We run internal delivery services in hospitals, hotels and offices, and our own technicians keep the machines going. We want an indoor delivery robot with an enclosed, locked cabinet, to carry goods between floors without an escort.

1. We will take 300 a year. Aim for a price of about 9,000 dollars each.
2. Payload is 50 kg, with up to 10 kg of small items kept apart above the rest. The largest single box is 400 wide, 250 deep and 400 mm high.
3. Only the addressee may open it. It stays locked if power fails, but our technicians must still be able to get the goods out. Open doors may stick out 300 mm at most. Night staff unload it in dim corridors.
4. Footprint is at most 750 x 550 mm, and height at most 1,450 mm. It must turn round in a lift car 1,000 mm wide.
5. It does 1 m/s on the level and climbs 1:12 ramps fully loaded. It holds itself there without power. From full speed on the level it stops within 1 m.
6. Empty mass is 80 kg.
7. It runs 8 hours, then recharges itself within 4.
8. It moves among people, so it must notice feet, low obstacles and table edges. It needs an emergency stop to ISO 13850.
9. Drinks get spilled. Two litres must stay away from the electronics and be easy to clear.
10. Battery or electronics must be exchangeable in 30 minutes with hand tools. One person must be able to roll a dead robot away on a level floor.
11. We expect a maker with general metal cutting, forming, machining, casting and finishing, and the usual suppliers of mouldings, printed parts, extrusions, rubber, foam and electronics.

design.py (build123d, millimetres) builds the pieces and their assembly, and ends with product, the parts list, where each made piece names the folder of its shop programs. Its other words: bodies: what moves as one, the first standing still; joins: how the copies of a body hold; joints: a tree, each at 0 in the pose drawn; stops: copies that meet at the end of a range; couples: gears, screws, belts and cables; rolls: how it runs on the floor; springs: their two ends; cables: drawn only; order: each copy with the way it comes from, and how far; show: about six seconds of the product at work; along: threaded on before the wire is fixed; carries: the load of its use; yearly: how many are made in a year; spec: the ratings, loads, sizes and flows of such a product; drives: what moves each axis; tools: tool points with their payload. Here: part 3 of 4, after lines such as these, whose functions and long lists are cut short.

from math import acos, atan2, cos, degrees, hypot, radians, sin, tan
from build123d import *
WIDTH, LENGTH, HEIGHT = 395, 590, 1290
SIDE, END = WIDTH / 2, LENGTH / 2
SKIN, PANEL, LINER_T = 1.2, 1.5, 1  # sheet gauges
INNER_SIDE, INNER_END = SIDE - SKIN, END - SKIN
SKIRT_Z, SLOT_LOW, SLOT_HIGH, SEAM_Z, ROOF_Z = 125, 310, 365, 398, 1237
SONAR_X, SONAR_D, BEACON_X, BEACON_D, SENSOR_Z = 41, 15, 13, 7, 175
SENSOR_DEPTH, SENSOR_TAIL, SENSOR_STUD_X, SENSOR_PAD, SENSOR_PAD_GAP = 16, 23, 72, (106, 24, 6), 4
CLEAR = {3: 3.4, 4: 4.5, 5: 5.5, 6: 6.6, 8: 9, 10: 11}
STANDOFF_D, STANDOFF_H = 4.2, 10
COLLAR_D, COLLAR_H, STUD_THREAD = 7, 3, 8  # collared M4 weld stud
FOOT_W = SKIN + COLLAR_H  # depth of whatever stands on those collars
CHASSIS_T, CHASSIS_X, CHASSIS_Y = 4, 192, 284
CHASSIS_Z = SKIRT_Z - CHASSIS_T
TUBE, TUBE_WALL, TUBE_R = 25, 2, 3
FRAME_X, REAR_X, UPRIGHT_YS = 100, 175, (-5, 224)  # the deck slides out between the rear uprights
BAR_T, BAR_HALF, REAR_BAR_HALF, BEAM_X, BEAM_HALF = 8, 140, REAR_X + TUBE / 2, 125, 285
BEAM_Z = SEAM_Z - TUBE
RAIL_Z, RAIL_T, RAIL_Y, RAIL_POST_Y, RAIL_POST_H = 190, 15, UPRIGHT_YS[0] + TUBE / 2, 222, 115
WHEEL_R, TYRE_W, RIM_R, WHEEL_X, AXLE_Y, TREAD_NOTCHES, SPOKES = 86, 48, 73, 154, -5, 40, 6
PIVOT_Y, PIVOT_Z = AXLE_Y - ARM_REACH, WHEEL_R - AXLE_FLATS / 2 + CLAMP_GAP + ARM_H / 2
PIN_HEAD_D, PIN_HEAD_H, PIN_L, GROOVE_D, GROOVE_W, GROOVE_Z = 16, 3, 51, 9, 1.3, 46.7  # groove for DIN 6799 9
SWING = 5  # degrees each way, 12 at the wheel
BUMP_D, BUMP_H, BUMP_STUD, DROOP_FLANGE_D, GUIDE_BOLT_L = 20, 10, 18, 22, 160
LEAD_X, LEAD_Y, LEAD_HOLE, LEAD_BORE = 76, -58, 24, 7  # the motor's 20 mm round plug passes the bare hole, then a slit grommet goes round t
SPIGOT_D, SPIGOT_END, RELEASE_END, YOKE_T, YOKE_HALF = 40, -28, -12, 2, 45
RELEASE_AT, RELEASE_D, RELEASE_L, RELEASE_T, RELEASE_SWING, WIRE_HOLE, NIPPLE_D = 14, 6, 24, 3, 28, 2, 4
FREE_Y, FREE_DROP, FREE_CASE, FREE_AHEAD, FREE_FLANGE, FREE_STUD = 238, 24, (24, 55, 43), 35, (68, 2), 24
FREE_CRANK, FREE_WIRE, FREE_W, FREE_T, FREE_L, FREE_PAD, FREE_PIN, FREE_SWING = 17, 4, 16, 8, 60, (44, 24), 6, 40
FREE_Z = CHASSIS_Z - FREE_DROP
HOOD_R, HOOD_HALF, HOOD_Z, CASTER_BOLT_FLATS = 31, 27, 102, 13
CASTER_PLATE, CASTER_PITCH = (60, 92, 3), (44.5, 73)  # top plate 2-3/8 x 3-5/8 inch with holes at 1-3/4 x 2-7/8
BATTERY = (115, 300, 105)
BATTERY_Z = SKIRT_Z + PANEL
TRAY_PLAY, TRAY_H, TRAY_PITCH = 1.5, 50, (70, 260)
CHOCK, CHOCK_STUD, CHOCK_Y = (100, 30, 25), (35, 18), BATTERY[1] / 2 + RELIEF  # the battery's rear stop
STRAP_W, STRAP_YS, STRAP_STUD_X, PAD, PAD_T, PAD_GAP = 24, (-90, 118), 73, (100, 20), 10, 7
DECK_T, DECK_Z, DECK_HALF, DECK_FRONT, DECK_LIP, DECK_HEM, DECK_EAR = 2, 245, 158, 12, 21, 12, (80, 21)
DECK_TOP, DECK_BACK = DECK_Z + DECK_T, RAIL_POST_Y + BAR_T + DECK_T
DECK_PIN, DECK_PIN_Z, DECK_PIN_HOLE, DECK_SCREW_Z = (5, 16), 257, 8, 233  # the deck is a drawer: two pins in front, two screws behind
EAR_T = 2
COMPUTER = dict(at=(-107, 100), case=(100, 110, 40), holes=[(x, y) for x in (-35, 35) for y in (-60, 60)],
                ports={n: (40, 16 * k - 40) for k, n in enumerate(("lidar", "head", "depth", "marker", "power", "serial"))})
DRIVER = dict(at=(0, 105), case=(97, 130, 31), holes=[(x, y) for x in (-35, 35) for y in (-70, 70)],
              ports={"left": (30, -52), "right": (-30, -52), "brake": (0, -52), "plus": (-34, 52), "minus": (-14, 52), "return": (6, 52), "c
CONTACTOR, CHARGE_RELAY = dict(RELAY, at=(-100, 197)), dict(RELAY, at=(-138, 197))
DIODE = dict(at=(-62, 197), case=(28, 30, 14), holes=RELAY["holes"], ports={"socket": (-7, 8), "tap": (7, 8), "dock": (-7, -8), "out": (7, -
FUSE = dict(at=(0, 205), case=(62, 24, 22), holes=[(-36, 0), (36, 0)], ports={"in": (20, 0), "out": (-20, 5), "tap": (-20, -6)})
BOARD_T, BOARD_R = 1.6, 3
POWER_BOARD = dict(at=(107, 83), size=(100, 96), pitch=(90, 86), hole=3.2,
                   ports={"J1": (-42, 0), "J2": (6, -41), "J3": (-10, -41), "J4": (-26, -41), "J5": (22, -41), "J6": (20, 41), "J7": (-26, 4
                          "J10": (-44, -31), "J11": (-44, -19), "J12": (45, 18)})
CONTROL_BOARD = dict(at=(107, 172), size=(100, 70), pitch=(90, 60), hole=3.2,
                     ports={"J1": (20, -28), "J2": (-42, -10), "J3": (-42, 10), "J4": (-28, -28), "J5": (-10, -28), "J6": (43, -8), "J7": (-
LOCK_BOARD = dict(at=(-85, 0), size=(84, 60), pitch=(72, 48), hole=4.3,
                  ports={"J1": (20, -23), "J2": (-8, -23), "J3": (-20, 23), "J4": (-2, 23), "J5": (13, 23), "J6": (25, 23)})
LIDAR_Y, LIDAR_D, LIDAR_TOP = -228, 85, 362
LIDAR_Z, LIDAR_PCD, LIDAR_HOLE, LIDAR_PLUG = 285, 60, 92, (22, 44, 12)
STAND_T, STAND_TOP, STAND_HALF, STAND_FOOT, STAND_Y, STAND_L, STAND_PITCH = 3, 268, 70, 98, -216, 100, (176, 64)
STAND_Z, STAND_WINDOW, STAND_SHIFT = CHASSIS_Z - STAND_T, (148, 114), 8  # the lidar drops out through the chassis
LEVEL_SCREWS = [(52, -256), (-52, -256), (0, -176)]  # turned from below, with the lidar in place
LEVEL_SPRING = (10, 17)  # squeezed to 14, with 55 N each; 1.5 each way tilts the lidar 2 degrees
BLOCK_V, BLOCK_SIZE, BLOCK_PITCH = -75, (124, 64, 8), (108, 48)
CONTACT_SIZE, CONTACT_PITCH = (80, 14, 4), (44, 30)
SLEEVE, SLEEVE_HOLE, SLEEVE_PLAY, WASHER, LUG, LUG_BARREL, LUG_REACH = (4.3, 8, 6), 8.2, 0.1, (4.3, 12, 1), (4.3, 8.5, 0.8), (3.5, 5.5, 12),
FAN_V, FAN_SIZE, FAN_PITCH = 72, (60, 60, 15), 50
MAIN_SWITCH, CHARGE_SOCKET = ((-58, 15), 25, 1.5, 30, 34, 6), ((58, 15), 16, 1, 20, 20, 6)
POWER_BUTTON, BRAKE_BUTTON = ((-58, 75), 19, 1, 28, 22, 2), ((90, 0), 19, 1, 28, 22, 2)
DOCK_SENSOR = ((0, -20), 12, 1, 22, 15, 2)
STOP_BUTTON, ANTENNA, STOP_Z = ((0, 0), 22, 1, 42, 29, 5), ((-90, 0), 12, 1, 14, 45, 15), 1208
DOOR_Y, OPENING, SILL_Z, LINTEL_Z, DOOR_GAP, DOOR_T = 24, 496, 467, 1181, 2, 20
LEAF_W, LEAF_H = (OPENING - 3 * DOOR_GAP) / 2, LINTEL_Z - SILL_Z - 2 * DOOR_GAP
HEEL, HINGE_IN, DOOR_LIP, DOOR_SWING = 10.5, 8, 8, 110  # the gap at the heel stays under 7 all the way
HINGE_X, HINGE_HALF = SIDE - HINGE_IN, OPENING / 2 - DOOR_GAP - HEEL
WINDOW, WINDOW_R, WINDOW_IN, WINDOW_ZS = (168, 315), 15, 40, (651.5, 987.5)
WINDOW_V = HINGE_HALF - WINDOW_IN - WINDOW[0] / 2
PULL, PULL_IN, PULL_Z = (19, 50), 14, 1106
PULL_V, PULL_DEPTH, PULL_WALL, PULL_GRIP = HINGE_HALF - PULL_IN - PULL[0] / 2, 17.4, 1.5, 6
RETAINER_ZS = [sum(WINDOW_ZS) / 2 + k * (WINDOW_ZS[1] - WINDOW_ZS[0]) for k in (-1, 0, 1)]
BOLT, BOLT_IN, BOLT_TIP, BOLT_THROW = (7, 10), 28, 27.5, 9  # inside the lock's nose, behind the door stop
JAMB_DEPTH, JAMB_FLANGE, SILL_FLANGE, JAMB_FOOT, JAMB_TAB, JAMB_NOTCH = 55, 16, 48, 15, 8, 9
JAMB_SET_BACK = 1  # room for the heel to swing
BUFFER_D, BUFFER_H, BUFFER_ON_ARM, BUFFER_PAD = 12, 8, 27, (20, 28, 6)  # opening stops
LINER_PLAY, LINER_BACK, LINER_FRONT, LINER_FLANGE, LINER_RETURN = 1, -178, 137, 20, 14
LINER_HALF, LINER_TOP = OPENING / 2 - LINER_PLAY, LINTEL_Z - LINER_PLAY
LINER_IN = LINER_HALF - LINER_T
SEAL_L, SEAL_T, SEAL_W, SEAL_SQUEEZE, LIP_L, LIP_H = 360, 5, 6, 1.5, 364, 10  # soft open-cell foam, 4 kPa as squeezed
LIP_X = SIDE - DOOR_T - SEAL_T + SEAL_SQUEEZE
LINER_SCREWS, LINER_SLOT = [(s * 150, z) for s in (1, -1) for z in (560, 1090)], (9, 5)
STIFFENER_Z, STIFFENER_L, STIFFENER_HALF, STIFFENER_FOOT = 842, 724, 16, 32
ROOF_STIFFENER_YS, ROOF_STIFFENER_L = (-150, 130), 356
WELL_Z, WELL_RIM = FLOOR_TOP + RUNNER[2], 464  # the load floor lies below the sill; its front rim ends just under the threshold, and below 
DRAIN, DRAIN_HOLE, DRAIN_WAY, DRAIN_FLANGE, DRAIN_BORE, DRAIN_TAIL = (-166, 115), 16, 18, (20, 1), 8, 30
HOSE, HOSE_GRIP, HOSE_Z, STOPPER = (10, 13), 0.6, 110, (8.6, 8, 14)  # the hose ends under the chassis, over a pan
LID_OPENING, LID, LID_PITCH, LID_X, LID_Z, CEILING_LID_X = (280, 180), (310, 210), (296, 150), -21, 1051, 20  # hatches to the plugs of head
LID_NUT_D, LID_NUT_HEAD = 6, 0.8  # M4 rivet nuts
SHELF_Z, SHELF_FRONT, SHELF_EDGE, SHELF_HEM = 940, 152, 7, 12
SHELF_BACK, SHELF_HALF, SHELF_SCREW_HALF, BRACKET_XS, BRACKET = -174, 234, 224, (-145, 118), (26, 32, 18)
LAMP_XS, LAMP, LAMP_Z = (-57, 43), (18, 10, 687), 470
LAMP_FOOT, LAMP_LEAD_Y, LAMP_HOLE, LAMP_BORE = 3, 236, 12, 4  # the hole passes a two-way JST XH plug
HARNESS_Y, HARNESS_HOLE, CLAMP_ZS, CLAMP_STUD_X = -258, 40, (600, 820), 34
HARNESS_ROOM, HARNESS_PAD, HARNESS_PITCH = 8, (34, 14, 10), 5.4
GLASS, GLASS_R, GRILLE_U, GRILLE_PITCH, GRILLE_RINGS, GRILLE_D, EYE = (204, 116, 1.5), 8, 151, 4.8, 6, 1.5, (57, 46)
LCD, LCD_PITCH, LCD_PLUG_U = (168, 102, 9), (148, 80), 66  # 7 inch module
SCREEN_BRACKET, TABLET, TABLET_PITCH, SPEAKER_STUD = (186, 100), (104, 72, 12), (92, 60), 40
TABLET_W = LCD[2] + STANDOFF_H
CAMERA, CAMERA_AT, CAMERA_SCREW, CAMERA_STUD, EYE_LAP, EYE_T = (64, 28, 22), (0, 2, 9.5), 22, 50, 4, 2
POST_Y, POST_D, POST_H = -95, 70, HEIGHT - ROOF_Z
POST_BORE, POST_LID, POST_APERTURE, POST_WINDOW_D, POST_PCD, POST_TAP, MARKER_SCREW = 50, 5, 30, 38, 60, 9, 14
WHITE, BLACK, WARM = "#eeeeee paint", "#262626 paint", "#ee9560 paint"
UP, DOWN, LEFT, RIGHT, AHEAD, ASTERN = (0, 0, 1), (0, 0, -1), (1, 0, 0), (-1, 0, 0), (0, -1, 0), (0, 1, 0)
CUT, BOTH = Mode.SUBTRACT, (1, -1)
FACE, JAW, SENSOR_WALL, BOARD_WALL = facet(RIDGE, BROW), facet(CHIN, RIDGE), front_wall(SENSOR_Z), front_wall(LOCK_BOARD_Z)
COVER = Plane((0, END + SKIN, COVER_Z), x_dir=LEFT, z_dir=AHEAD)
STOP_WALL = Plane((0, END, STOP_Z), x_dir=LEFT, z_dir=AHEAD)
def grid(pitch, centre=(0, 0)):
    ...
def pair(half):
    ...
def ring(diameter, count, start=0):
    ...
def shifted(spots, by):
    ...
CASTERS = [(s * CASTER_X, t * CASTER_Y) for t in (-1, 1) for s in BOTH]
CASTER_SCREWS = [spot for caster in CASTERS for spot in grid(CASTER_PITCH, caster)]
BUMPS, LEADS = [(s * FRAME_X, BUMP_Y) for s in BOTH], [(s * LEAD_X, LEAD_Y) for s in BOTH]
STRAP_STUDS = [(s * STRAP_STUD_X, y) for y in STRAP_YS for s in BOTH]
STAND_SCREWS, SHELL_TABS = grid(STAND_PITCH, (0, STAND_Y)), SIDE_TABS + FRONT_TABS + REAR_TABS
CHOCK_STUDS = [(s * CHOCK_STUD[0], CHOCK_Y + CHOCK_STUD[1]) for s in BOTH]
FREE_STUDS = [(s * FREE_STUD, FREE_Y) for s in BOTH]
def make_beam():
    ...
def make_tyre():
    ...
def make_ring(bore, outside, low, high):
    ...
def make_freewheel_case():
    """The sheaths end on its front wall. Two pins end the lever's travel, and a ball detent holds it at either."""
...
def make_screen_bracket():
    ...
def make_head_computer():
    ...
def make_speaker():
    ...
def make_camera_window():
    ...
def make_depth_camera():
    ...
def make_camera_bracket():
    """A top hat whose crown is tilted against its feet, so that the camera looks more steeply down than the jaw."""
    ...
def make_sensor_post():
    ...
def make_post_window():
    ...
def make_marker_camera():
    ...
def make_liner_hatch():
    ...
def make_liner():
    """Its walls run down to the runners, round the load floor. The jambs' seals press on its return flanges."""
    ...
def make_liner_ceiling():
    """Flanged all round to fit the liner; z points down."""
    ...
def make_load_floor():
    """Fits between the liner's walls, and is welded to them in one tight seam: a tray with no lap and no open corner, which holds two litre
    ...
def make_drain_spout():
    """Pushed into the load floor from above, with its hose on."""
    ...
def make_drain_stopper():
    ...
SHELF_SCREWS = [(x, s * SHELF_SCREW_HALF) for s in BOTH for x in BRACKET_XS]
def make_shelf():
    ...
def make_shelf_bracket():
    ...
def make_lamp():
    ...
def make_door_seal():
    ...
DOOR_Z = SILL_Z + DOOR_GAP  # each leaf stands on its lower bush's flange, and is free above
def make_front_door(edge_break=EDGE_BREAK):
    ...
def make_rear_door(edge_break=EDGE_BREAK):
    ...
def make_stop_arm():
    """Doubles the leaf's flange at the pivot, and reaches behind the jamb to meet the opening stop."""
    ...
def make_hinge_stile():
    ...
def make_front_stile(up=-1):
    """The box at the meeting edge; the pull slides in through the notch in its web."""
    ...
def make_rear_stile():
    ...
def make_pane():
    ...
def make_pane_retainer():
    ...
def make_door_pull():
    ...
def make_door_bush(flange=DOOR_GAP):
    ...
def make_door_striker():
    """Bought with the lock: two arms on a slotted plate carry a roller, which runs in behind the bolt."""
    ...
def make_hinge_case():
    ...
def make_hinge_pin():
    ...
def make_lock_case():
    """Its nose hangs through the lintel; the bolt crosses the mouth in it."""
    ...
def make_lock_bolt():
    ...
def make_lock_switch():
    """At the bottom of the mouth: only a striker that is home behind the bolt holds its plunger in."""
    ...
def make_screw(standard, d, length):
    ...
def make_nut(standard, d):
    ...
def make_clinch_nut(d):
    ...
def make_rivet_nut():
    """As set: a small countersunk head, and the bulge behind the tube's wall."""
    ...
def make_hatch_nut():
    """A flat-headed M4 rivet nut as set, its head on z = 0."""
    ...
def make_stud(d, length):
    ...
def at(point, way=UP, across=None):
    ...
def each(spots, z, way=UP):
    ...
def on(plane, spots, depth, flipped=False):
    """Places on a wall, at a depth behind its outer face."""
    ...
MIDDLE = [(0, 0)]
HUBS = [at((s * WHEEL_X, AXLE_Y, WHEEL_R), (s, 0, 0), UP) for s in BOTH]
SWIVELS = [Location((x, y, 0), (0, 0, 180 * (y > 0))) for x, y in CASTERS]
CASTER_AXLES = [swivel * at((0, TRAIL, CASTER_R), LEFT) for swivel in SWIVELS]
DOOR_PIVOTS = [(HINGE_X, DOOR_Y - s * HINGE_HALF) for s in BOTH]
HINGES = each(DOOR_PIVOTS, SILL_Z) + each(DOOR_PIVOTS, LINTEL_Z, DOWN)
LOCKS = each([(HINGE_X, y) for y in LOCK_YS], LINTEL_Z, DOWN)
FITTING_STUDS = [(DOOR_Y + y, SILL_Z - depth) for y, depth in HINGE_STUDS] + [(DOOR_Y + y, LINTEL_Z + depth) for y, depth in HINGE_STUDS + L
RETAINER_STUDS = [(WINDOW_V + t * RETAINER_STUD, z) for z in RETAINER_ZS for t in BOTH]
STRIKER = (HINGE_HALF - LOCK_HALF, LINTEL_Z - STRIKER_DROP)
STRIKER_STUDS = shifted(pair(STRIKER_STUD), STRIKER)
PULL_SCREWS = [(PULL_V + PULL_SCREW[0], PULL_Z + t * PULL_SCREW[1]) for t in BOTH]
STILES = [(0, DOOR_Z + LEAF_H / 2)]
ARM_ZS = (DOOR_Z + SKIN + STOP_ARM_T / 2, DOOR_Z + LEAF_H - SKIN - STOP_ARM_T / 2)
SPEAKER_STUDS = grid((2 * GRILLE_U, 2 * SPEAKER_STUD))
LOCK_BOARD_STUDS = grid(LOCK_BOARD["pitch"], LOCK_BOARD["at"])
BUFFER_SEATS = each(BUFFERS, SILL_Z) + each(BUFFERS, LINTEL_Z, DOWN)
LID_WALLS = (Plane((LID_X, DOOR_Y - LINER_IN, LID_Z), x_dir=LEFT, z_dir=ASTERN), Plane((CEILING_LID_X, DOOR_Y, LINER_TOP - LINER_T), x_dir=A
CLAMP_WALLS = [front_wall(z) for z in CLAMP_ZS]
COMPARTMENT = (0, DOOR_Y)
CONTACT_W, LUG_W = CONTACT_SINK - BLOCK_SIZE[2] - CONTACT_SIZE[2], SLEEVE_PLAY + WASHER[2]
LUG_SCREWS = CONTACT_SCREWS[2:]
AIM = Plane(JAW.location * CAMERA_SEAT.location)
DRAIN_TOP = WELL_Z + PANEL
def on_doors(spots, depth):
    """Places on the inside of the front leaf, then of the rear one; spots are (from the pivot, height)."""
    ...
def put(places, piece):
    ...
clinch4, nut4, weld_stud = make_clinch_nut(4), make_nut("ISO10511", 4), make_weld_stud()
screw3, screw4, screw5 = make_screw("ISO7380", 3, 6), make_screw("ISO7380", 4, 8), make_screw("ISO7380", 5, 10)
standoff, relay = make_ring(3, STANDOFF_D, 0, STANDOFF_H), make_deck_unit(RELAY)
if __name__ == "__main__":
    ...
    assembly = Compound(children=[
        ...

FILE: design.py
        *put(HUBS, make_tyre()),  # Tyre
        *put(each(LEADS, CHASSIS_Z), make_grommet(LEAD_HOLE, LEAD_BORE, CHASSIS_T, slit=True)),  # Motor grommet
        Location((0, FREE_Y, FREE_Z)) * make_freewheel_case(),  # Freewheel case-1
        Location((0, FREE_Y, FREE_Z)) * make_freewheel_lever(),  # Freewheel lever-1
        *put(each(FREE_STUDS, SKIRT_Z, DOWN), make_stud(5, 15)),  # Freewheel stud
        *put(each(FREE_STUDS, CHASSIS_Z - FREE_FLANGE[1], DOWN), make_nut("ISO10511", 5)),  # Freewheel nut
        *put(SWIVELS, make_caster_plate()),  # Caster plate
        *put(SWIVELS, make_caster_fork()),  # Caster fork
        *put(CASTER_AXLES, make_caster_wheel()),  # Caster wheel
        *put(each(CASTER_SCREWS, SKIRT_Z), make_clinch_nut(6)),  # Caster nut
        *put(each(CASTER_SCREWS, CHASSIS_Z - CASTER_PLATE[2], DOWN), make_screw("ISO7380", 6, 12)),  # Caster screw
        Location((0, 0, SKIRT_Z)) * make_battery_tray(),  # Battery tray-1
        Location((0, 0, BATTERY_Z)) * make_battery(),  # Battery-1
        *put(each([(0, y) for y in STRAP_YS], SKIRT_Z), make_battery_strap()),  # Battery strap
        *put(each([(0, y) for y in STRAP_YS], BATTERY_Z + BATTERY[2] + PAD_GAP), make_battery_pad()),  # Battery pad
        Location((0, CHOCK_Y, SKIRT_Z)) * make_battery_stop(),  # Battery stop-1
        *put(each(grid(TRAY_PITCH) + STRAP_STUDS + CHOCK_STUDS, BATTERY_Z, DOWN), make_stud(5, 15)),  # Battery stud
        *put(each(grid(TRAY_PITCH) + STRAP_STUDS + CHOCK_STUDS, CHASSIS_Z, DOWN), make_nut("ISO10511", 5)),  # Battery nut
        Location((0, 0, DECK_Z)) * make_electronics_deck(),  # Electronics deck-1
        *put([at((s * FRAME_X, RAIL_Y, DECK_PIN_Z), ASTERN) for s in BOTH], make_stud(*DECK_PIN)),  # Deck pin
        *put([at((s * FRAME_X, DECK_FRONT, DECK_PIN_Z), ASTERN) for s in BOTH], make_grommet(DECK_PIN_HOLE, DECK_PIN[0], DECK_T)),  # Deck grommet
        *put([at((s * FRAME_X, DECK_BACK, DECK_SCREW_Z), ASTERN) for s in BOTH], screw5),  # Deck screw
        *put(each(UNIT_SCREWS, DECK_Z, DOWN), clinch4),  # Deck nut
        *put(each(UNIT_SCREWS, DECK_TOP + EAR_T), screw4),  # Unit screw

        Location((*COMPUTER["at"], DECK_TOP)) * make_deck_unit(COMPUTER, 10),  # Navigation computer-1
        Location((*DRIVER["at"], DECK_TOP)) * make_deck_unit(DRIVER, 9),  # Motor driver-1
        Location((*CONTACTOR["at"], DECK_TOP)) * relay,  # Drive contactor-1
        Location((*CHARGE_RELAY["at"], DECK_TOP)) * relay,  # Charge relay-1
        Location((*DIODE["at"], DECK_TOP)) * make_deck_unit(DIODE),  # Charge diode-1
        Location((*FUSE["at"], DECK_TOP)) * make_deck_unit(FUSE),  # Main fuse-1
        *put(each(BOARD_SCREWS, DECK_Z), standoff),  # Board standoff
        Location((*POWER_BOARD["at"], DECK_Z + STANDOFF_H)) * make_power_board(),  # Power board-1
        Location((*CONTROL_BOARD["at"], DECK_Z + STANDOFF_H)) * make_control_board(),  # Control board-1
        *put(each(BOARD_SCREWS, DECK_Z + STANDOFF_H + BOARD_T), screw3),  # Board screw
        Location((0, STAND_Y, STAND_Z)) * make_lidar_stand(),  # Lidar stand-1
        *put(each(STAND_SCREWS, SKIRT_Z), make_clinch_nut(5)),  # Stand nut
        *put(each(STAND_SCREWS, STAND_Z, DOWN), screw5),  # Stand screw
        *put(each(LEVEL_SCREWS, STAND_TOP - STAND_T, DOWN), make_screw("ISO7380", 4, 25)),  # Levelling screw
        *put(each(LEVEL_SCREWS, STAND_TOP), make_ring(CLEAR[4], LEVEL_SPRING[0], 0, LEVEL_SPRING[1])),  # Levelling spring
        *put(each(LEVEL_SCREWS, LIDAR_Z), clinch4),  # Levelling nut
        Location((0, LIDAR_Y, LIDAR_Z - STAND_T)) * make_lidar_plate(),  # Lidar plate-1
        Location((0, LIDAR_Y, LIDAR_Z)) * make_lidar(),  # Lidar-1
        *put(each(shifted(ring(LIDAR_PCD, 4, 45), (0, LIDAR_Y)), LIDAR_Z - STAND_T, DOWN), make_screw("ISO7380", 3, 8)),  # Lidar screw
        Location((0, 0, SKIRT_Z)) * make_base_shell(),  # Base shell-1
        Location((0, END, SKIRT_Z)) * make_base_back(),  # Base back-1
        Location((0, 0, SLOT_LOW)) * make_slot_floor(),  # Slot floor-1
        Location((0, 0, SLOT_LOW)) * make_slot_wall(),  # Slot wall-1
        Location((0, 0, SLOT_HIGH)) * make_slot_ceiling(),  # Slot ceiling-1
        *put(each(SHELL_TABS, SKIRT_Z + SKIN), clinch4),  # Shell nut
        *put(each(SHELL_TABS, CHASSIS_Z, DOWN), screw4),  # Shell screw
        *put(on(SENSOR_WALL, pair(SONAR_X), 0), make_skirt_sensor(SONAR_D)),  # Ultrasonic sensor
        *put(on(SENSOR_WALL, [(-BEACON_X, 0)], 0), make_skirt_sensor(BEACON_D)),  # Infrared sensor
        SENSOR_WALL.location * make_sensor_clamp(),  # Sensor clamp-1
        *put(on(SENSOR_WALL, MIDDLE, SENSOR_DEPTH + SENSOR_PAD_GAP), make_sensor_pad()),  # Sensor pad
        *put(on(SENSOR_WALL, pair(SENSOR_STUD_X), SKIN), weld_stud),  # Sensor stud
        *put(on(SENSOR_WALL, pair(SENSOR_STUD_X), FOOT_W + SKIN), nut4),  # Sensor nut
        COVER.location * make_service_cover(),  # Service cover-1
        *put(on(COVER, COVER_SCREWS, 2 * SKIN), clinch4),  # Cover nut
        *put(on(COVER, COVER_SCREWS, 0, True), screw4),  # Cover screw
        *put(on(COVER, [(0, BLOCK_V)], -BLOCK_SIZE[2], True), make_contact_block()),  # Contact block
        *put(on(COVER, BLOCK_SCREWS, SKIN), clinch4),  # Block nut
        *put(on(COVER, BLOCK_SCREWS, -BLOCK_SIZE[2], True), make_screw("ISO7380", 4, 12)),  # Block screw
        *put(on(COVER, [(0, BLOCK_V + s * CONTACT_PITCH[1] / 2) for s in BOTH], CONTACT_W, True), make_charging_contact()),  # Charging contact
        *put(on(COVER, CONTACT_SCREWS, CONTACT_W, True), make_screw("ISO10642", 4, 20)),  # Contact screw
        *put(on(COVER, CONTACT_SCREWS, SLEEVE_PLAY - SLEEVE[2]), make_ring(*SLEEVE[:2], 0, SLEEVE[2])),  # Contact sleeve
        *put(on(COVER, CONTACT_SCREWS, SLEEVE_PLAY), make_ring(*WASHER[:2], 0, WASHER[2])),  # Contact washer
        *put(on(COVER, LUG_SCREWS, LUG_W), make_cable_lug()),  # Cable lug
        *put(on(COVER, CONTACT_SCREWS[:2], LUG_W) + on(COVER, LUG_SCREWS, LUG_W + LUG[2]), nut4),  # Contact nut
        *put(on(COVER, [(0, FAN_V)], SKIN), make_fan()),  # Fan
        *put(on(COVER, FAN_SCREWS, 0, True), make_screw("ISO7380", 4, 25)),  # Fan screw
        *put(on(COVER, FAN_SCREWS, SKIN + FAN_SIZE[2]), nut4),  # Fan nut
        *put(on(COVER, MAIN_SWITCH[:1], 0), make_panel_unit(MAIN_SWITCH)),  # Main switch
        *put(on(COVER, MAIN_SWITCH[:1], SKIN), make_panel_nut(MAIN_SWITCH)),  # Panel nut M25
        *put(on(COVER, CHARGE_SOCKET[:1], 0), make_panel_unit(CHARGE_SOCKET)),  # Charging socket
        *put(on(COVER, CHARGE_SOCKET[:1], SKIN), make_panel_nut(CHARGE_SOCKET)),  # Panel nut M16
        *put(on(COVER, POWER_BUTTON[:1], 0), make_panel_unit(POWER_BUTTON)),  # Power button
        *put(on(STOP_WALL, BRAKE_BUTTON[:1], 0), make_panel_unit(BRAKE_BUTTON)),  # Brake release button
        *put(on(COVER, POWER_BUTTON[:1], SKIN) + on(STOP_WALL, BRAKE_BUTTON[:1], SKIN), make_panel_nut(POWER_BUTTON)),  # Panel nut M19
        *put(on(COVER, DOCK_SENSOR[:1], 0), make_panel_unit(DOCK_SENSOR)),  # Docking sensor
        *put(on(COVER, DOCK_SENSOR[:1], SKIN) + on(STOP_WALL, ANTENNA[:1], SKIN), make_panel_nut(DOCK_SENSOR)),  # Panel nut M12
        *put(each([(s * BEAM_X, 0) for s in BOTH], BEAM_Z + TUBE / 2), make_beam()),  # Beam
        *put(each([(s * BEAM_X, y) for s in BOTH for y in UPRIGHT_YS], BEAM_Z + TUBE_WALL), make_screw("ISO4762", 8, 12)),  # Beam screw
        *put(each(CABINET_BOLTS, SEAM_Z), make_rivet_nut()),  # Rivet nut
        *put(each(pair(BEAM_X), WELL_Z), make_floor_runner()),  # Floor runner
        *put(each(CABINET_BOLTS, WELL_Z), make_screw("ISO10642", 6, 20)),  # Cabinet screw
        Location((0, 0, SEAM_Z)) * make_cabinet_floor(),  # Cabinet floor-1
        Location() * make_cabinet_front(),  # Cabinet front-1
        STOP_WALL.location * make_cabinet_back(),  # Cabinet back-1
        *put(on(STOP_WALL, BACK_SCREWS, 2 * SKIN), clinch4),  # Back nut
        *put(on(STOP_WALL, BACK_SCREWS, 0, True), screw4),  # Back screw
        Plane.YZ.offset(SIDE).location * make_door_side(),  # Door side-1
        Plane.YZ.offset(-SIDE).location * make_blind_side(),  # Blind side-1
        *put([at((-INNER_SIDE, DOOR_Y + y, STIFFENER_Z), LEFT, ASTERN) for y, z in LINER_SCREWS[::2]], make_wall_stiffener()),  # Wall stiffener
        *put([at((0, y, ROOF_Z - SKIN), DOWN, ASTERN) for y in ROOF_STIFFENER_YS], make_roof_stiffener()),  # Roof stiffener
        *put([at((LINER_BACK - SKIN, DOOR_Y + y, z), RIGHT) for y, z in LINER_SCREWS], clinch4),  # Liner nut
        at((INNER_SIDE, DOOR_Y, SILL_Z), UP, LEFT) * make_door_sill(),  # Door sill-1
        at((INNER_SIDE, DOOR_Y, LINTEL_Z), DOWN, LEFT) * make_door_lintel(),  # Door lintel-1
        at((*COMPARTMENT, LINTEL_Z), DOWN, LEFT) * make_door_stop(),  # Door stop-1
        *put([at((INNER_SIDE, DOOR_Y - s * (OPENING / 2 + JAMB_SET_BACK), (SILL_Z + LINTEL_Z) / 2), (0, s, 0), LEFT) for s in BOTH], make_door_jamb()),  # Door jamb
        *put([at((INNER_SIDE, y, z), RIGHT) for y, z in FITTING_STUDS], make_stud(4, 10)),  # Fitting stud
        *put([at((INNER_SIDE - SKIN - 2, y, z), RIGHT) for y, z in FITTING_STUDS], nut4),  # Fitting nut
        *put(HINGES, make_hinge_case()),  # Hinge case
        *put(HINGES, make_hinge_pin()),  # Hinge pin
        *put(LOCKS, make_lock_case()),  # Lock case
        *put(LOCKS, make_lock_bolt()),  # Lock bolt
        *put(LOCKS, make_lock_switch()),  # Lock switch
        *put([seat * Location((0, 0, -SKIN)) for seat in BUFFER_SEATS], make_stop_pad()),  # Stop pad
        *put(BUFFER_SEATS, make_ring(6.2, BUFFER_D, 0, BUFFER_H)),  # Stop sleeve
        *put([seat * Location((0, 0, BUFFER_H)) for seat in BUFFER_SEATS], make_screw("ISO7380", 6, 16)),  # Stop screw
        Location((0, HARNESS_Y, SEAM_Z)) * make_grommet(HARNESS_HOLE, 35, PANEL),  # Harness grommet-1
        *put([wall.location for wall in CLAMP_WALLS], make_harness_clamp()),  # Harness clamp
        *put([p for wall in CLAMP_WALLS for p in on(wall, MIDDLE, FOOT_W + HARNESS_ROOM)], make_harness_pad()),  # Harness pad
        *put([p for wall in CLAMP_WALLS for p in on(wall, pair(CLAMP_STUD_X), SKIN)], weld_stud),  # Harness stud
        *put([p for wall in CLAMP_WALLS for p in on(wall, pair(CLAMP_STUD_X), FOOT_W + SKIN)], nut4),  # Harness nut
        *put(on(BOARD_WALL, [LOCK_BOARD["at"]], FOOT_W), make_lock_board()),  # Lock board
        *put(on(BOARD_WALL, LOCK_BOARD_STUDS, SKIN), weld_stud),  # Board stud
        *put(on(BOARD_WALL, LOCK_BOARD_STUDS, FOOT_W + BOARD_T), nut4),  # Board nut
        FACE.location * make_touchscreen(),  # Touchscreen-1
        FACE.location * make_screen_bracket(),  # Screen bracket-1
        *put(on(FACE, grid(LCD_PITCH), LCD[2] + SKIN), screw3),  # Screen screw
        *put(on(FACE, grid(TABLET_PITCH), LCD[2]), standoff),  # Head standoff
        *put(on(FACE, MIDDLE, TABLET_W), make_head_computer()),  # Head computer
        *put(on(FACE, grid(TABLET_PITCH), TABLET_W + BOARD_T), screw3),  # Head screw
        *put(on(FACE, pair(GRILLE_U), 0), make_speaker()),  # Speaker
        *put(on(FACE, SPEAKER_STUDS, SKIN), weld_stud),  # Speaker stud
        *put(on(FACE, SPEAKER_STUDS, FOOT_W + 1.5), nut4),  # Speaker nut
        *put(on(JAW, MIDDLE, SKIN), make_camera_window()),  # Camera window
        *put(on(AIM, MIDDLE, 0), make_depth_camera()),  # Depth camera
        JAW.location * make_camera_bracket(),  # Camera bracket-1
        *put(on(AIM, pair(CAMERA_SCREW), CAMERA[2] + SKIN), screw3),  # Camera screw
        *put(on(JAW, pair(CAMERA_STUD), SKIN), weld_stud),  # Camera stud
        *put(on(JAW, pair(CAMERA_STUD), FOOT_W + SKIN), nut4),  # Camera nut
        Location((0, POST_Y, ROOF_Z)) * make_sensor_post(),  # Sensor post-1
        Location((0, POST_Y, HEIGHT - EYE_T)) * make_post_window(),  # Post window-1
        Location((0, POST_Y, ROOF_Z)) * make_marker_camera(),  # Marker camera-1
        *put(each(MARKER_SCREWS + POST_SCREWS, ROOF_Z - SKIN, DOWN), make_screw("ISO7380", 3, 8)),  # Post screw
        *put(on(STOP_WALL, STOP_BUTTON[:1], 0), make_panel_unit(STOP_BUTTON)),  # Stop button
        *put(on(STOP_WALL, STOP_BUTTON[:1], SKIN), make_panel_nut(STOP_BUTTON)),  # Panel nut M22
        *put(on(STOP_WALL, ANTENNA[:1], 0), make_panel_unit(ANTENNA)),  # Antenna
        Location((*COMPARTMENT, WELL_Z)) * make_load_floor(),  # Load floor-1
        Location((*DRAIN, DRAIN_TOP)) * make_drain_spout(),  # Drain spout-1
        Location((*DRAIN, HOSE_Z)) * make_ring(*HOSE, 0, DRAIN_TOP - DRAIN_TAIL / 3 - HOSE_Z),  # Drain hose-1
        Location((*DRAIN, DRAIN_TOP + DRAIN_FLANGE[1])) * make_drain_stopper(),  # Drain stopper-1
        Location((*COMPARTMENT, SILL_Z)) * make_threshold(),  # Threshold-1
        *put(each(shifted(THRESHOLD_SCREWS, COMPARTMENT), SILL_Z - SKIN, DOWN), clinch4),  # Threshold nut
        *put(each(shifted(THRESHOLD_SCREWS, COMPARTMENT), SILL_Z + SKIN), screw4),  # Threshold screw
        Location((*COMPARTMENT, 0)) * make_liner(),  # Liner-1
        at((*COMPARTMENT, LINER_TOP), DOWN, LEFT) * make_liner_ceiling(),  # Liner ceiling-1
        *put([at((LINER_BACK + LINER_T, DOOR_Y + y, z), LEFT) for y, z in LINER_SCREWS], screw4),  # Liner screw
        *put([p for wall in LID_WALLS for p in on(wall, grid(LID_PITCH), 0)], make_hatch_nut()),  # Hatch nut
        *put([p for wall in LID_WALLS for p in on(wall, MIDDLE, LID_NUT_HEAD)], make_liner_hatch()),  # Liner hatch
        *put([p for wall in LID_WALLS for p in on(wall, grid(LID_PITCH), LID_NUT_HEAD + LINER_T)], make_screw("ISO7380", 4, 10)),  # Hatch screw
        *put([at((x, DOOR_Y + s * LINER_IN, SHELF_Z - PANEL), UP, (s, 0, 0)) for s in BOTH for x in BRACKET_XS], make_shelf_bracket()),  # Shelf bracket
        *put(each(shifted(SHELF_SCREWS, COMPARTMENT), SHELF_Z - 2 * PANEL, DOWN), clinch4),  # Shelf nut
        Location((*COMPARTMENT, SHELF_Z)) * make_shelf(),  # Shelf-1
        *put(each(shifted(SHELF_SCREWS, COMPARTMENT), SHELF_Z), make_screw("ISO7380", 4, 6)),  # Shelf screw
        *put(each([(x, DOOR_Y + LINER_IN) for x in LAMP_XS], LAMP_Z), make_lamp()),  # Lamp
        *put(each([(x, DOOR_Y + LAMP_LEAD_Y) for x in LAMP_XS], LINER_TOP - LINER_T), make_grommet(LAMP_HOLE, LAMP_BORE, LINER_T, slit=True)),  # Lamp grommet
        *put([at((SIDE - JAMB_DEPTH, DOOR_Y - s * (OPENING / 2 + JAMB_SET_BACK), (SILL_Z + LINTEL_Z) / 2), (0, s, 0), LEFT) for s in BOTH], make_jamb_seal()),  # Jamb seal
        *put([at((LIP_X, DOOR_Y, z), LEFT, ASTERN) for z in (SILL_Z + LIP_H - SEAL_W / 2, LINTEL_Z - LIP_H + SEAL_W / 2)], make_door_seal()),  # Door seal
        Location((*DOOR_PIVOTS[0], DOOR_Z)) * make_front_door(),  # Front door-1
        Location((*DOOR_PIVOTS[1], DOOR_Z)) * make_rear_door(),  # Rear door-1
        *put(on_doors(STILES, 0), make_hinge_stile()),  # Hinge stile
        on_doors(STILES, 0)[0] * make_front_stile(),  # Front stile-1
        on_doors(STILES, 0)[1] * make_rear_stile(),  # Rear stile-1
        *put([at((*p, z), (0, 0, s), LEFT) for p, s in zip(DOOR_PIVOTS, BOTH) for z in ARM_ZS], make_stop_arm()),  # Stop arm
        *put(each(DOOR_PIVOTS, DOOR_Z, DOWN), make_door_bush()),  # Door bush
        *put(each(DOOR_PIVOTS, DOOR_Z + LEAF_H), make_door_bush(flange=0)),  # Door sleeve
        *put(on_doors([(WINDOW_V, z) for z in WINDOW_ZS], SKIN), make_pane()),  # Pane
        *put(on_doors([(WINDOW_V, z) for z in RETAINER_ZS], FOOT_W), make_pane_retainer()),  # Pane retainer
        *put(on_doors([(PULL_V, PULL_Z)], DOOR_T - SKIN - PULL_DEPTH), make_door_pull()),  # Door pull
        *put(on_doors(PULL_SCREWS, DOOR_T), make_screw("ISO7380", 3, 8)),  # Pull screw
        *put(on_doors([STRIKER], 0), make_door_striker()),  # Door striker
        *put(on_doors(RETAINER_STUDS + STRIKER_STUDS, SKIN), weld_stud),  # Door stud
        *put(on_doors(RETAINER_STUDS, FOOT_W + SKIN), nut4),  # Retainer nut
        *put(on_doors(STRIKER_STUDS, FOOT_W + 2), nut4),  # Striker nut
    ])


# ======== The product
def copies(name, *numbers):
    return [f"{name}-{k}" for k in numbers]


def span(name, last, first=1):
    return copies(name, *range(first, last + 1))


def made(name, material, finish, **more):
    return {name: {"folder": name.lower().replace(" ", "_"), "material": material, "finish": finish, **more}}


def unit(bought, finish, material, grams, threads=(), **more):
    return {"bought": bought, "finish": finish, "material": material, "grams": grams, **({"threads": list(threads)} if threads else {}), **more}


def thread(d, pitch, start, end, spot=(0, 0), male=False):
    return {"male": male, "d": d, "pitch": pitch, "from": [*spot, start], "to": [*spot, end]}


def panel_unit(bought, finish, grams, sizes):
    return unit(bought, finish, "PA6", grams, [thread(sizes[1], sizes[2], 0, 12, male=True)])


DC01, S235, AL_SHEET, AL_BAR = "steel DC01", "mild steel S235", "aluminium 5052-H32", "aluminium 6061-T6"
MOTOR = "6.5 inch brushless hub motor 24 V 200 W, direct drive, with Hall sensors, 4096-count encoder and spring-applied brake 8 N m, 24 V 7 W, with hand release"
FREEWHEEL = "brake release lever for two Bowden cables, 11 mm pull, with a detent at each end"
CASTER = "swivel castor 75 x 30, hooded fork, ball race, polyurethane tread, 60 kg"
HINGE = "spring-loaded pivot hinge, 6 mm pin, slotted for either hand"
LOCK = "solenoid locker latch 12 V 12 W with enclosed spring bolt, door switch and release lever"
# Screws that have no locknut take medium threadlocker. The axle clamps are tightened to 4 N m.
# The preload nuts and the levelling screws are only set, never tightened.
STANDARD = {
    "CLINCH M4": ("Deck nut", "Levelling nut", "Shell nut", "Cover nut", "Block nut", "Back nut", "Liner nut", "Threshold nut", "Shelf nut"), "CLINCH M5": ("Stand nut",), "CLINCH M6": ("Caster nut",),
    "STANDOFF M3x10": ("Board standoff", "Head standoff"), "STUD M4x10": ("Fitting stud",), "STUD M5x15": ("Battery stud", "Freewheel stud"),
    "ISO10511 M4": ("Sensor nut", "Contact nut", "Fan nut", "Fitting nut", "Harness nut", "Board nut", "Speaker nut", "Camera nut", "Retainer nut", "Striker nut"),
    "ISO10511 M5": ("Battery nut", "Freewheel nut"), "ISO10511 M6": ("Bump nut",), "ISO10511 M10": ("Preload nut", "Rail nut"), "ISO4035 M10": ("Jam nut",),
    "DIN6799 9": ("Pivot clip",), "ISO10642 M4x20": ("Contact screw",), "ISO10642 M6x20": ("Cabinet screw",),
    "ISO4762 M6x25": ("Clamp screw",), "ISO4762 M8x12": ("Beam screw",),
    "ISO7380 M3x6": ("Board screw", "Screen screw", "Head screw", "Camera screw"), "ISO7380 M3x8": ("Lidar screw", "Post screw"), "ISO7380 M4x6": ("Shelf screw",),
    "ISO7380 M4x8": ("Unit screw", "Shell screw", "Cover screw", "Liner screw", "Threshold screw"), "ISO7380 M4x10": ("Hatch screw",), "ISO7380 M4x12": ("Block screw",),
    "ISO7380 M4x25": ("Fan screw", "Levelling screw"), "ISO7380 M5x10": ("Deck screw", "Stand screw"), "ISO7380 M6x16": ("Stop screw",),
}
MADE = [
    (S235, BLACK, ("Chassis plate", "Chassis rib", "Upright", "Spring rail", "Rail post", "Cross bar", "Rear cross bar", "Drive carrier", "Carrier wall", "Beam", "Pivot bracket")),
    (S235, WHITE, ("Stop pad", "Stop arm")),
    (DC01, WHITE, ("Base shell", "Base back", "Slot floor", "Slot wall", "Slot ceiling", "Service cover", "Cabinet floor", "Cabinet front", "Cabinet back", "Door side",
                   "Blind side", "Wall stiffener", "Roof stiffener", "Door sill", "Door lintel", "Door jamb", "Door stop", "Front door", "Rear door",
                   "Hinge stile", "Front stile", "Rear stile", "Pane retainer")),
    (DC01, WARM, ("Load floor", "Threshold", "Liner", "Liner ceiling", "Liner hatch", "Shelf bracket")),
    (DC01, "zinc steel", ("Battery tray", "Battery strap", "Battery stop", "Sensor clamp", "Harness clamp", "Screen bracket", "Camera bracket")),
    (AL_SHEET, "aluminium", ("Electronics deck", "Lidar stand", "Lidar plate")), (AL_BAR, "black anodised aluminium", ("Swing arm",)),
    (AL_BAR, "aluminium", ("Axle clamp", "Floor runner")), (AL_BAR, WHITE, ("Sensor post",)),
    ("steel C45", "blackened steel", ("Pivot pin",)), ("spring steel", "blackened steel", ("Spring",)), ("stainless steel 304", "stainless steel", ("Shelf",)),
    ("acetal (POM)", "black plastic", ("Spring guide", "Contact block")), ("copper", "nickel", ("Charging contact",)), ("PA12", "#3a3a3a plastic", ("Door pull",)),
    ("PC", "clear", ("Pane",)), ("acrylic", "#8a8496 plastic", ("Camera window",)), ("acrylic", "#20202a plastic", ("Post window",)),  # both tints pass infrared
    ("foam", "dark grey foam", ("Battery pad", "Sensor pad", "Harness pad", "Door seal")), ("FR4", "green plastic", ("Power board", "Control board", "Lock board")),
]
PIECES = {
    **{name: piece for material, finish, names in MADE for each_name in names for name, piece in made(each_name, material, finish).items()},
    **{name: {"bought": standard} for standard, names in STANDARD.items() for name in names},
    **{name: unit("capacitor-discharge weld stud M4 x 8 with collar 7 x 3", "steel", "mild steel S235", 1.7, [thread(4, 0.7, COLLAR_H, COLLAR_H + STUD_THREAD, male=True)])
       for name in ("Sensor stud", "Harness stud", "Board stud", "Speaker stud", "Camera stud", "Door stud")},
    **{f"Panel nut M{u[1]}": unit(f"panel nut M{u[1]} x {u[2]}", "nickel", "brass", 5, [thread(u[1], u[2], 0, 4)]) for u in (MAIN_SWITCH, CHARGE_SOCKET, POWER_BUTTON, DOCK_SENSOR, STOP_BUTTON)},
    "Motor axle": unit(MOTOR, "steel", "steel", 130), "Motor stator": unit(MOTOR, "copper", "steel", 1350), "Motor encoder": unit(MOTOR, "green plastic", "FR4", 20),
    "Motor bearing inner ring": unit(MOTOR, "steel", "steel", 14), "Motor bearing outer ring": unit(MOTOR, "steel", "steel", 25), "Motor rotor": unit(MOTOR, "steel", "steel", 480),
    "Encoder magnet ring": unit(MOTOR, "dark grey plastic", "ferrite", 25), "Motor shell": unit(MOTOR, "#d8d8d8 paint", "aluminium", 480), "Motor cover": unit(MOTOR, BLACK, "aluminium", 200),
    "Cover bearing inner ring": unit(MOTOR, "steel", "steel", 13), "Cover bearing outer ring": unit(MOTOR, "steel", "steel", 20),
    "Brake magnet": unit(MOTOR, "zinc steel", "steel", 540), "Brake disc": unit(MOTOR, "steel", "steel", 60), "Brake lever": unit(MOTOR, "zinc steel", "steel", 9),
    "Freewheel case": unit(FREEWHEEL, BLACK, "aluminium", 75), "Freewheel lever": unit(FREEWHEEL, "#d0201a plastic", "PA6-GF30", 24),
    "Motor seal": unit(MOTOR, "black rubber", "rubber NBR", 5), "Tyre": unit(MOTOR, "#262626 rubber", "rubber", 410),
    "Caster plate": unit(CASTER, BLACK, "steel", 300), "Caster screw": {"bought": "ISO7380 M6x12", "finish": "blackened steel"},
    "Caster fork": unit(CASTER, BLACK, "steel", 380), "Caster wheel": unit(CASTER, "#262626 rubber", "polyurethane", 140),
    "Pivot bush": unit("flanged bronze plain bearing 12 x 14 x 12", "bronze", "bronze", 6),
    "Door bush": unit("flanged plain bearing 6 x 8 x 5, flange 15 x 2", "white plastic", "acetal", 0.6), "Door sleeve": unit("plain bearing 6 x 8 x 5", "white plastic", "acetal", 0.2),
    "Back screw": unit("pin-hex security button screw M4 x 8", "stainless steel", "stainless steel 304", 1.1, [thread(4, 0.7, 0, -8, male=True)]),
    "Pull screw": unit("thread-forming screw for plastics 3 x 8", "zinc steel", "steel", 0.6, [thread(3, -1.3, 0, -8, male=True)]),
    "Bump stop": unit("rubber buffer 20 x 10 with M6 x 18 stud", "black rubber", "rubber", 11, [thread(6, 1, 0, -BUMP_STUD, male=True)]),
    "Stop sleeve": unit("nylon spacer 6.2 x 12 x 8", "white plastic", "PA6", 0.8), "Levelling spring": unit("hollow rubber spring 4.5 x 10 x 17, 70 Shore A", "black rubber", "rubber", 1.3),
    "Motor grommet": unit("slit rubber grommet for a 24 mm hole", "black rubber", "rubber", 4), "Harness grommet": unit("rubber grommet for a 40 mm hole", "black rubber", "rubber", 3),
    "Lamp grommet": unit("slit rubber grommet for a 12 mm hole", "black rubber", "rubber", 0.7), "Deck grommet": unit("rubber grommet for an 8 mm hole", "black rubber", "rubber", 0.3),
    "Jamb seal": unit("self-adhesive sponge rubber sealing profile 15 x 10.5, cut to length", "light grey rubber", "rubber EPDM", 30),
    "Drain spout": unit("push-in rubber drain spout for a 16 mm hole, with a tail for 10 mm hose", "light grey rubber", "rubber EPDM", 3),

    "Drain hose": unit("silicone hose 10 x 13, cut to length", "clear", "silicone", 18), "Drain stopper": unit("silicone pull plug for an 8 mm hole", "light grey rubber", "silicone", 1),
    "Contact sleeve": unit("tinned brass spacer 4.3 x 8 x 6", "nickel", "brass", 1.8), "Contact washer": unit("tinned brass washer 4.3 x 12 x 1", "nickel", "brass", 0.8),
    "Cable lug": unit("tinned copper ring lug M4, 90 degrees, for 2.5 mm2", "nickel", "copper", 2),
    "Guide bolt": unit("hexagon flange bolt M10 x 160, 8.8, fully threaded", "zinc steel", "steel", 97, [thread(10, 1.5, 0, -GUIDE_BOLT_L, male=True)]),
    "Rivet nut": unit("flush steel rivet nut M6", "zinc steel", "steel", 4, [thread(6, 1, 0, -14)], set=True),
    "Hatch nut": unit("flat-headed steel rivet nut M4", "zinc steel", "steel", 1.4, [thread(4, 0.7, LID_NUT_HEAD, -9)], set=True),
    "Deck pin": unit("weld pin 5 x 16", "steel", "mild steel S235", 2.5),
    "Battery": unit("LiFePO4 battery pack 25.6 V 25 Ah with protection board (BMS), thermistor and charge gauge on CAN", "#1a8fc4 plastic", "PVC", 6200),
    "Navigation computer": unit("fanless navigation computer 12 V 20 W", "dark grey paint", "aluminium", 620),
    "Motor driver": unit("two-channel hub servo driver 24 V, 15 A rated and 30 A peak a channel, CAN, with terminals for the brakes", BLACK, "aluminium", 430),
    "Drive contactor": unit("DC power relay, 70 A contact, coil 24 V 2 W", "black plastic", "PBT", 70), "Charge relay": unit("DC power relay, 70 A contact, coil 24 V 2 W", "black plastic", "PBT", 70),
    "Charge diode": unit("ideal diode module with two inputs and one output, 60 V 15 A", BLACK, "aluminium", 30),
    "Main fuse": unit("two-way fuse holder, 58 V: 30 A main fuse and 10 A charging fuse", "black plastic", "PA6", 45),
    "Lidar": unit("2D lidar 905 nm, 270 degrees, 25 m, 12 V 3 W", "#161816 plastic", "PC", 380, [thread(3, 0.5, 0, 8, p) for p in ring(LIDAR_PCD, 4, 45)]),
    "Ultrasonic sensor": unit("ultrasonic range sensor 5 V 0.1 W", "black plastic", "ABS", 8), "Infrared sensor": unit("infrared proximity sensor 5 V 0.1 W", "black plastic", "ABS", 3),
    "Fan": unit("fan 60 x 15, 12 V 1.5 W", "black plastic", "PBT", 45),
    "Main switch": panel_unit("rotary main switch 50 A 48 V DC, neck with two flats", "black plastic", 50, MAIN_SWITCH), "Charging socket": panel_unit("charging socket GX16, 2 pole, 10 A", "nickel", 18, CHARGE_SOCKET),
    "Power button": panel_unit("push button 19 mm, 24 V 2 A", "stainless steel", 20, POWER_BUTTON), "Brake release button": panel_unit("push button 19 mm, 24 V 2 A", "stainless steel", 20, BRAKE_BUTTON),
    "Docking sensor": panel_unit("infrared docking receiver 5 V 0.1 W", "black plastic", 8, DOCK_SENSOR),
    "Stop button": panel_unit("latching emergency stop button 22 mm with key lug, two opening contacts, 24 V 3 A", "#d0201a plastic", 55, STOP_BUTTON),
    "Antenna": panel_unit("Wi-Fi puck antenna", "black plastic", 35, ANTENNA),
    "Touchscreen": unit("7 inch touch display 1024 x 600 with cover glass, 3 W", "#0c0c0c plastic", "glass", 260, [thread(3, 0.5, LCD[2], LCD[2] - 6.5, p) for p in grid(LCD_PITCH)]),
    "Head computer": unit("Android single-board computer 12 V 6 W with Wi-Fi and stereo amplifier", "green plastic", "FR4", 95),
    "Speaker": unit("loudspeaker 64 mm, 8 ohm 3 W", "dark grey paint", "steel", 70),
    "Depth camera": unit("USB depth camera 79 x 62 degrees, 0.2 to 5 m, 5 V 2 W", "black plastic", "ABS", 60, [thread(3, 0.5, CAMERA[2], CAMERA[2] - 7, p) for p in pair(CAMERA_SCREW)]),
    "Marker camera": unit("USB infrared marker camera 5 V 1 W", "black plastic", "ABS", 50, [thread(3, 0.5, 0, 9, p) for p in pair(MARKER_SCREW)]),
    "Lamp": unit("warm white LED light bar 12 V 4 W, sealed to IP67 in a self-adhesive diffuser channel", "#ffe27a plastic", "PC", 85),
    "Hinge case": unit(HINGE, "zinc steel", "steel", 45), "Hinge pin": unit(HINGE, "zinc steel", "steel", 9),
    "Lock case": unit(LOCK, "zinc steel", "steel", 210), "Lock bolt": unit(LOCK, "chrome", "steel", 19),
    "Lock switch": unit(LOCK, "black plastic", "PBT", 1), "Door striker": unit("roller striker for a locker latch", "zinc steel", "steel", 18),
}

SIDES, LEAF_NAMES, DOORS = ("left", "right"), ("front", "rear"), ("Front door-1", "Rear door-1")
CORNERS = ("front left", "front right", "rear left", "rear right")


def share(name, k, count):
    """The copies of a piece that belong to the k-th side or leaf."""
    return span(name, k * count, (k - 1) * count + 1)


def stator_parts(k):
    return [f"{n}-{k}" for n in ("Motor axle", "Motor stator", "Motor encoder", "Brake magnet", "Motor bearing inner ring", "Cover bearing inner ring")]


def wheel_parts(k):
    return [f"{n}-{k}" for n in ("Motor rotor", "Encoder magnet ring", "Brake disc", "Motor shell", "Motor cover", "Motor seal", "Tyre", "Motor bearing outer ring", "Cover bearing outer ring")]


def leaf_steel(k):
    """What is welded into a leaf."""
    return [f"Hinge stile-{k}", f"{LEAF_NAMES[k - 1].title()} stile-1", *share("Stop arm", k, 2), *share("Door stud", k, 8)]


LEAF_FITTINGS = {"Door bush": 1, "Door sleeve": 1, "Door pull": 1, "Pull screw": 2, "Pane": 2, "Pane retainer": 3, "Retainer nut": 6, "Door striker": 1, "Striker nut": 2}
BODIES = {
    "frame": ["Chassis plate-1"],
    **{f"{side} arm": [f"Swing arm-{k}", f"Axle clamp-{k}"] + share("Pivot bush", k, 2) + share("Clamp screw", k, 4) + stator_parts(k) for k, side in enumerate(SIDES, 1)},
    **{f"{side} wheel": wheel_parts(k) for k, side in enumerate(SIDES, 1)},
    **{f"{side} brake lever": [f"Brake lever-{k}"] for k, side in enumerate(SIDES, 1)}, "freewheel lever": ["Freewheel lever-1"],
    **{f"{corner} fork": [f"Caster fork-{k}"] for k, corner in enumerate(CORNERS, 1)},
    **{f"{corner} caster": [f"Caster wheel-{k}"] for k, corner in enumerate(CORNERS, 1)},
    **{f"{leaf} door": [DOORS[k - 1], *leaf_steel(k)] + [c for n, count in LEAF_FITTINGS.items() for c in share(n, k, count)] for k, leaf in enumerate(LEAF_NAMES, 1)},
    **{f"{leaf} bolt": [f"Lock bolt-{k}"] for k, leaf in enumerate(LEAF_NAMES, 1)},
}


def joined(kind, host, *guests):
    return [[guest, host, kind] for guest in guests]


JOINS = [
    # Frame: MIG fillet welds.
    *joined("weld", "Chassis plate-1", *span("Pivot bracket", 2), *span("Upright", 4), *span("Rail post", 2), *span("Chassis rib", 2), *span("Drive carrier", 2), *span("Carrier wall", 2)),
    *[j for k in (1, 2) for bar in ("Chassis rib", "Spring rail") for j in joined("weld", f"{bar}-{k}", f"Upright-{k}", f"Rail post-{k}")],
    *joined("weld", "Cross bar-1", *span("Upright", 2)), *joined("weld", "Rear cross bar-1", *span("Upright", 4, 3)), *[[f"Carrier wall-{k}", f"Drive carrier-{k}", "weld"] for k in (1, 2)],
    # Base shell: stitched TIG corner welds, ground flush.
    *joined("weld", "Base shell-1", "Base back-1", "Slot floor-1", "Slot ceiling-1"), *joined("weld", "Slot wall-1", "Slot floor-1", "Slot ceiling-1"),
    # Laps: spot welds. Seam sealer fills the cabinet's corners before it is coated.
    *joined("weld", "Cabinet front-1", "Door side-1", "Blind side-1", *span("Roof stiffener", 2)), *joined("weld", "Cabinet floor-1", "Cabinet front-1", "Door side-1", "Blind side-1"),
    *joined("weld", "Door side-1", "Door sill-1", "Door lintel-1", *span("Door jamb", 2)), *joined("weld", "Blind side-1", *span("Wall stiffener", 2)), ["Door stop-1", "Door lintel-1", "weld"],
    *joined("weld", "Liner-1", "Liner ceiling-1", *span("Shelf bracket", 4)),
    # The tray: one unbroken seam with the hand laser, from outside and right through, tried with water before it is coated.
    ["Load floor-1", "Liner-1", "weld"],
    # Short TIG fillets, and the jambs' tabs.
    *joined("weld", "Door sill-1", *span("Stop pad", 2), *span("Door jamb", 2)), *joined("weld", "Door lintel-1", *span("Stop pad", 4, 3), *span("Door jamb", 2)),
    # Stud welds, which leave the outer faces unmarked.
    *joined("weld", "Base shell-1", *span("Sensor stud", 2)), *[[f"Deck pin-{k}", f"Upright-{k}", "weld"] for k in (1, 2)],
    *joined("weld", "Cabinet front-1", *span("Harness stud", 4), *span("Board stud", 4), *span("Speaker stud", 4), *span("Camera stud", 2)),
    # Leaves: studs as above; stiles, stop arms and the pan's corners are stitched with the hand laser, from inside.
    *[j for k in (1, 2) for j in joined("weld", DOORS[k - 1], *leaf_steel(k))],
    # Self-clinching parts, rivet nuts and bushes.
    *[j for k in (1, 2) for host, guest, count in (("Swing arm", "Pivot bush", 2), ("Wall stiffener", "Liner nut", 2))
      for j in joined("press", f"{host}-{k}", *share(guest, k, count))],
    *[[nut, f"Beam-{k}", "stake"] for k in (1, 2) for nut in share("Rivet nut", k, 4)],
    *joined("stake", "Liner-1", *span("Hatch nut", 4)), *joined("stake", "Liner ceiling-1", *span("Hatch nut", 8, 5)),
    *joined("press", "Chassis plate-1", *span("Caster nut", 16), *span("Stand nut", 4), *span("Freewheel stud", 2)),
    *joined("press", "Door side-1", *span("Back nut", 4)), *joined("press", "Blind side-1", *span("Back nut", 8, 5)),
    *joined("press", "Battery stop-1", *span("Battery stud", 10, 9)),
    *joined("press", "Battery tray-1", *span("Battery stud", 4)), *[j for k in (1, 2) for j in joined("press", f"Battery strap-{k}", *share("Battery stud", k + 2, 2))],
    *joined("press", "Electronics deck-1", *span("Deck nut", 16), *span("Board standoff", 8)), *joined("press", "Lidar plate-1", *span("Levelling nut", 3)),
    *joined("press", "Base shell-1", *span("Shell nut", 6)), *joined("press", "Base back-1", *copies("Shell nut", 7, 8), *span("Cover nut", 6)),
    *joined("press", "Service cover-1", *span("Block nut", 4)), *joined("press", "Screen bracket-1", *span("Head standoff", 4)),
    *joined("press", "Door sill-1", *span("Fitting stud", 4), *span("Threshold nut", 2)), *joined("press", "Door lintel-1", *span("Fitting stud", 12, 5)),
    *[[f"Shelf nut-{k}", f"Shelf bracket-{k}", "press"] for k in (1, 2, 3, 4)],
    *[j for k in (1, 2) for j in joined("press", f"Stop arm-{2 * k - 1}", f"Door bush-{k}") + joined("press", f"Stop arm-{2 * k}", f"Door sleeve-{k}")
      + joined("clamp", f"Motor axle-{k}", f"Axle clamp-{k}")],
    ["Drain spout-1", "Load floor-1", "press"], *joined("press", "Drain spout-1", "Drain hose-1", "Drain stopper-1"),
    # Transfer tape and self-adhesive backs, and foam tape under the screen's glass; drawn without thickness
    *[j for k in (1, 2) for j in joined("glue", DOORS[k - 1], *share("Pane", k, 2)) + joined("glue", f"Battery strap-{k}", f"Battery pad-{k}")],
    *joined("glue", "Liner-1", *span("Lamp", 2)), ["Door seal-1", "Threshold-1", "glue"], ["Door seal-2", "Door stop-1", "glue"], *[[f"Jamb seal-{k}", f"Door jamb-{k}", "glue"] for k in (1, 2)],
    ["Camera window-1", "Cabinet front-1", "glue"], ["Post window-1", "Sensor post-1", "glue"], ["Touchscreen-1", "Cabinet front-1", "glue"],
    ["Sensor pad-1", "Sensor clamp-1", "glue"], *[[f"Harness pad-{k}", f"Harness clamp-{k}", "glue"] for k in (1, 2)],
]

# The bolt holds a leaf only when it is shut; open, it swings freely in the hand
JOINTS = [
    *[j for side, s in zip(SIDES, BOTH) for j in (
        {"name": f"{side} suspension", "type": "hinge", "on": "frame", "moves": f"{side} arm", "at": [s * FRAME_X, PIVOT_Y, PIVOT_Z], "axis": LEFT, "range": [-SWING, SWING]},
        {"name": f"{side} drive", "type": "hinge", "on": f"{side} arm", "moves": f"{side} wheel", "at": [s * WHEEL_X, AXLE_Y, WHEEL_R], "axis": LEFT},
        {"name": f"{side} brake release", "type": "hinge", "on": f"{side} arm", "moves": f"{side} brake lever", "at": [s * (WHEEL_X + SPIGOT_END), AXLE_Y, WHEEL_R - RELEASE_AT],
         "axis": LEFT, "range": [0, RELEASE_SWING]})],
    {"name": "freewheel", "type": "hinge", "on": "frame", "moves": "freewheel lever", "at": [0, FREE_Y, FREE_Z], "axis": RIGHT, "range": [0, FREE_SWING],
     "holds_by": ["Freewheel lever-1", "Freewheel case-1"]},
    *[j for corner, spot, axle in zip(CORNERS, CASTERS, CASTER_AXLES) for j in (
        {"name": f"{corner} swivel", "type": "hinge", "on": "frame", "moves": f"{corner} fork", "at": [*spot, HOOD_Z], "axis": UP},
        {"name": f"{corner} roll", "type": "hinge", "on": f"{corner} fork", "moves": f"{corner} caster", "at": list(axle.position), "axis": LEFT})],
    *[j for k, (leaf, s) in enumerate(zip(LEAF_NAMES, BOTH)) for j in (
        {"name": f"{leaf} lock", "type": "slide", "on": "frame", "moves": f"{leaf} bolt", "at": [HINGE_X - BOLT_IN, LOCK_YS[k], LINTEL_Z], "axis": UP, "range": [0, BOLT_THROW]},
        {"name": f"{leaf} door", "type": "hinge", "on": "frame", "moves": f"{leaf} door", "at": [*DOOR_PIVOTS[k], DOOR_Z], "axis": [0, 0, -s], "range": [0, DOOR_SWING],
         "after": {f"{leaf} lock": BOLT_THROW}, "holds_by": [f"Lock bolt-{k + 1}", f"Door striker-{k + 1}"]})],
]
STOPS = [stop for k in (1, 2) for stop in (
    {"joint": f"{SIDES[k - 1]} suspension", "at": SWING, "between": [f"Swing arm-{k}", f"Bump stop-{k}"]},
    {"joint": f"{SIDES[k - 1]} suspension", "at": -SWING, "between": [f"Swing arm-{k}", f"Guide bolt-{2 * k}"]},
    {"joint": f"{LEAF_NAMES[k - 1]} door", "at": DOOR_SWING, "between": [f"Stop arm-{2 * k - 1}", f"Stop sleeve-{k}"]},
    {"joint": f"{LEAF_NAMES[k - 1]} lock", "at": BOLT_THROW, "between": [f"Lock bolt-{k}", f"Lock case-{k}"]})]
STOPS += [{"joint": "freewheel", "at": end, "between": ["Freewheel lever-1", "Freewheel case-1"]} for end in (0, FREE_SWING)]


# ---- Order of assembly
def step(names, way=UP, travel=40, **more):
    return {"put": [names] if isinstance(names, str) else names, **({} if "path" in more else {"from": list(way), "travel": travel}), **more}


def first(name):
    return {"put": [name]}


def group(name, steps, way=UP, travel=40, **more):
    """Built on the bench, then brought in as one."""
    return [{"group": name, "steps": steps}, step("@" + name, way, travel, **more)]


def drive_module(k):
    """The arm goes in with its springs preloaded on their bolts. The motor comes off again by the clamp's four screws."""
    return group(f"{SIDES[k - 1]} swing arm", [
        first(f"Swing arm-{k}"), step(f"Pivot bush-{2 * k - 1}", LEFT), step(f"Pivot bush-{2 * k}", RIGHT), step(share("Guide bolt", k, 2), DOWN, 160),
        *[step(share(name, k, 2), UP, 140) for name in ("Spring", "Spring guide", "Preload nut", "Jam nut")],
    ], DOWN, 200) + [
        step(f"Pivot pin-{k}", path=[[(PIN_L + 3) * BOTH[k - 1], 0, 0], [0, 0, -120]]), step(f"Pivot clip-{k}", DOWN, 100), step(share("Rail nut", k, 2), UP, 200),
        step(stator_parts(k) + wheel_parts(k) + [f"Brake lever-{k}"], DOWN, 150), step(f"Axle clamp-{k}", DOWN, 100), step(share("Clamp screw", k, 4), DOWN, 100)]


def door(k):
    """The leaf goes in standing open, over two thin blades that press the hinge pins back from the doorway; drawn out, they let the pins snap home.
    Swung shut, its striker lifts the bolt."""
    return group(f"{LEAF_NAMES[k - 1]} leaf", [
        first(DOORS[k - 1]), step(share("Stop arm", k, 2), (0, -BOTH[k - 1], 0), 60),
        step(leaf_steel(k)[:2], RIGHT), step(share("Door stud", k, 8), RIGHT),  # the pivot holes are reamed now
        step(f"Door bush-{k}", DOWN), step(f"Door sleeve-{k}"), step(f"Door pull-{k}", path=[[0, -35 * BOTH[k - 1], 0], [-40, 0, 0]]), step(share("Pull screw", k, 2), RIGHT),
        step(share("Pane", k, 2), RIGHT), step(share("Pane retainer", k, 3)[0], path=[[-9, 0, 0], [0, 0, 6], [-40, 0, 0]]), step(share("Pane retainer", k, 3)[1:], RIGHT),
        step(share("Retainer nut", k, 6), RIGHT), step(f"Door striker-{k}", RIGHT), step(share("Striker nut", k, 2), RIGHT, 50),
    ], LEFT, 60, turn={"at": [*DOOR_PIVOTS[k - 1], DOOR_Z], "axis": [0, 0, -BOTH[k - 1]], "angle": 90},
        aside={f"Hinge pin-{k}": [0, 0, -10], f"Hinge pin-{k + 2}": [0, 0, 10], f"Lock bolt-{k}": [0, 0, BOLT_THROW]})


def by_doorway(way, run):
    """Off the seat, and out through the door opening."""
    return {"path": [list(Vector(way) * run), [WIDTH + 60, 0, 0]]}


def by_back(way, run, rise=0, across=0):
    """Off the seat, clear of the flanges, and out through the cabinet's open back."""
    moves = [Vector(way) * run, (across, 0, rise), (0, LENGTH + 60, 0)]
    return {"path": [list(move) for move in moves if any(move)]}


BEHIND_FACE, BEHIND_JAW = tuple(FACE.z_dir), tuple(JAW.z_dir)
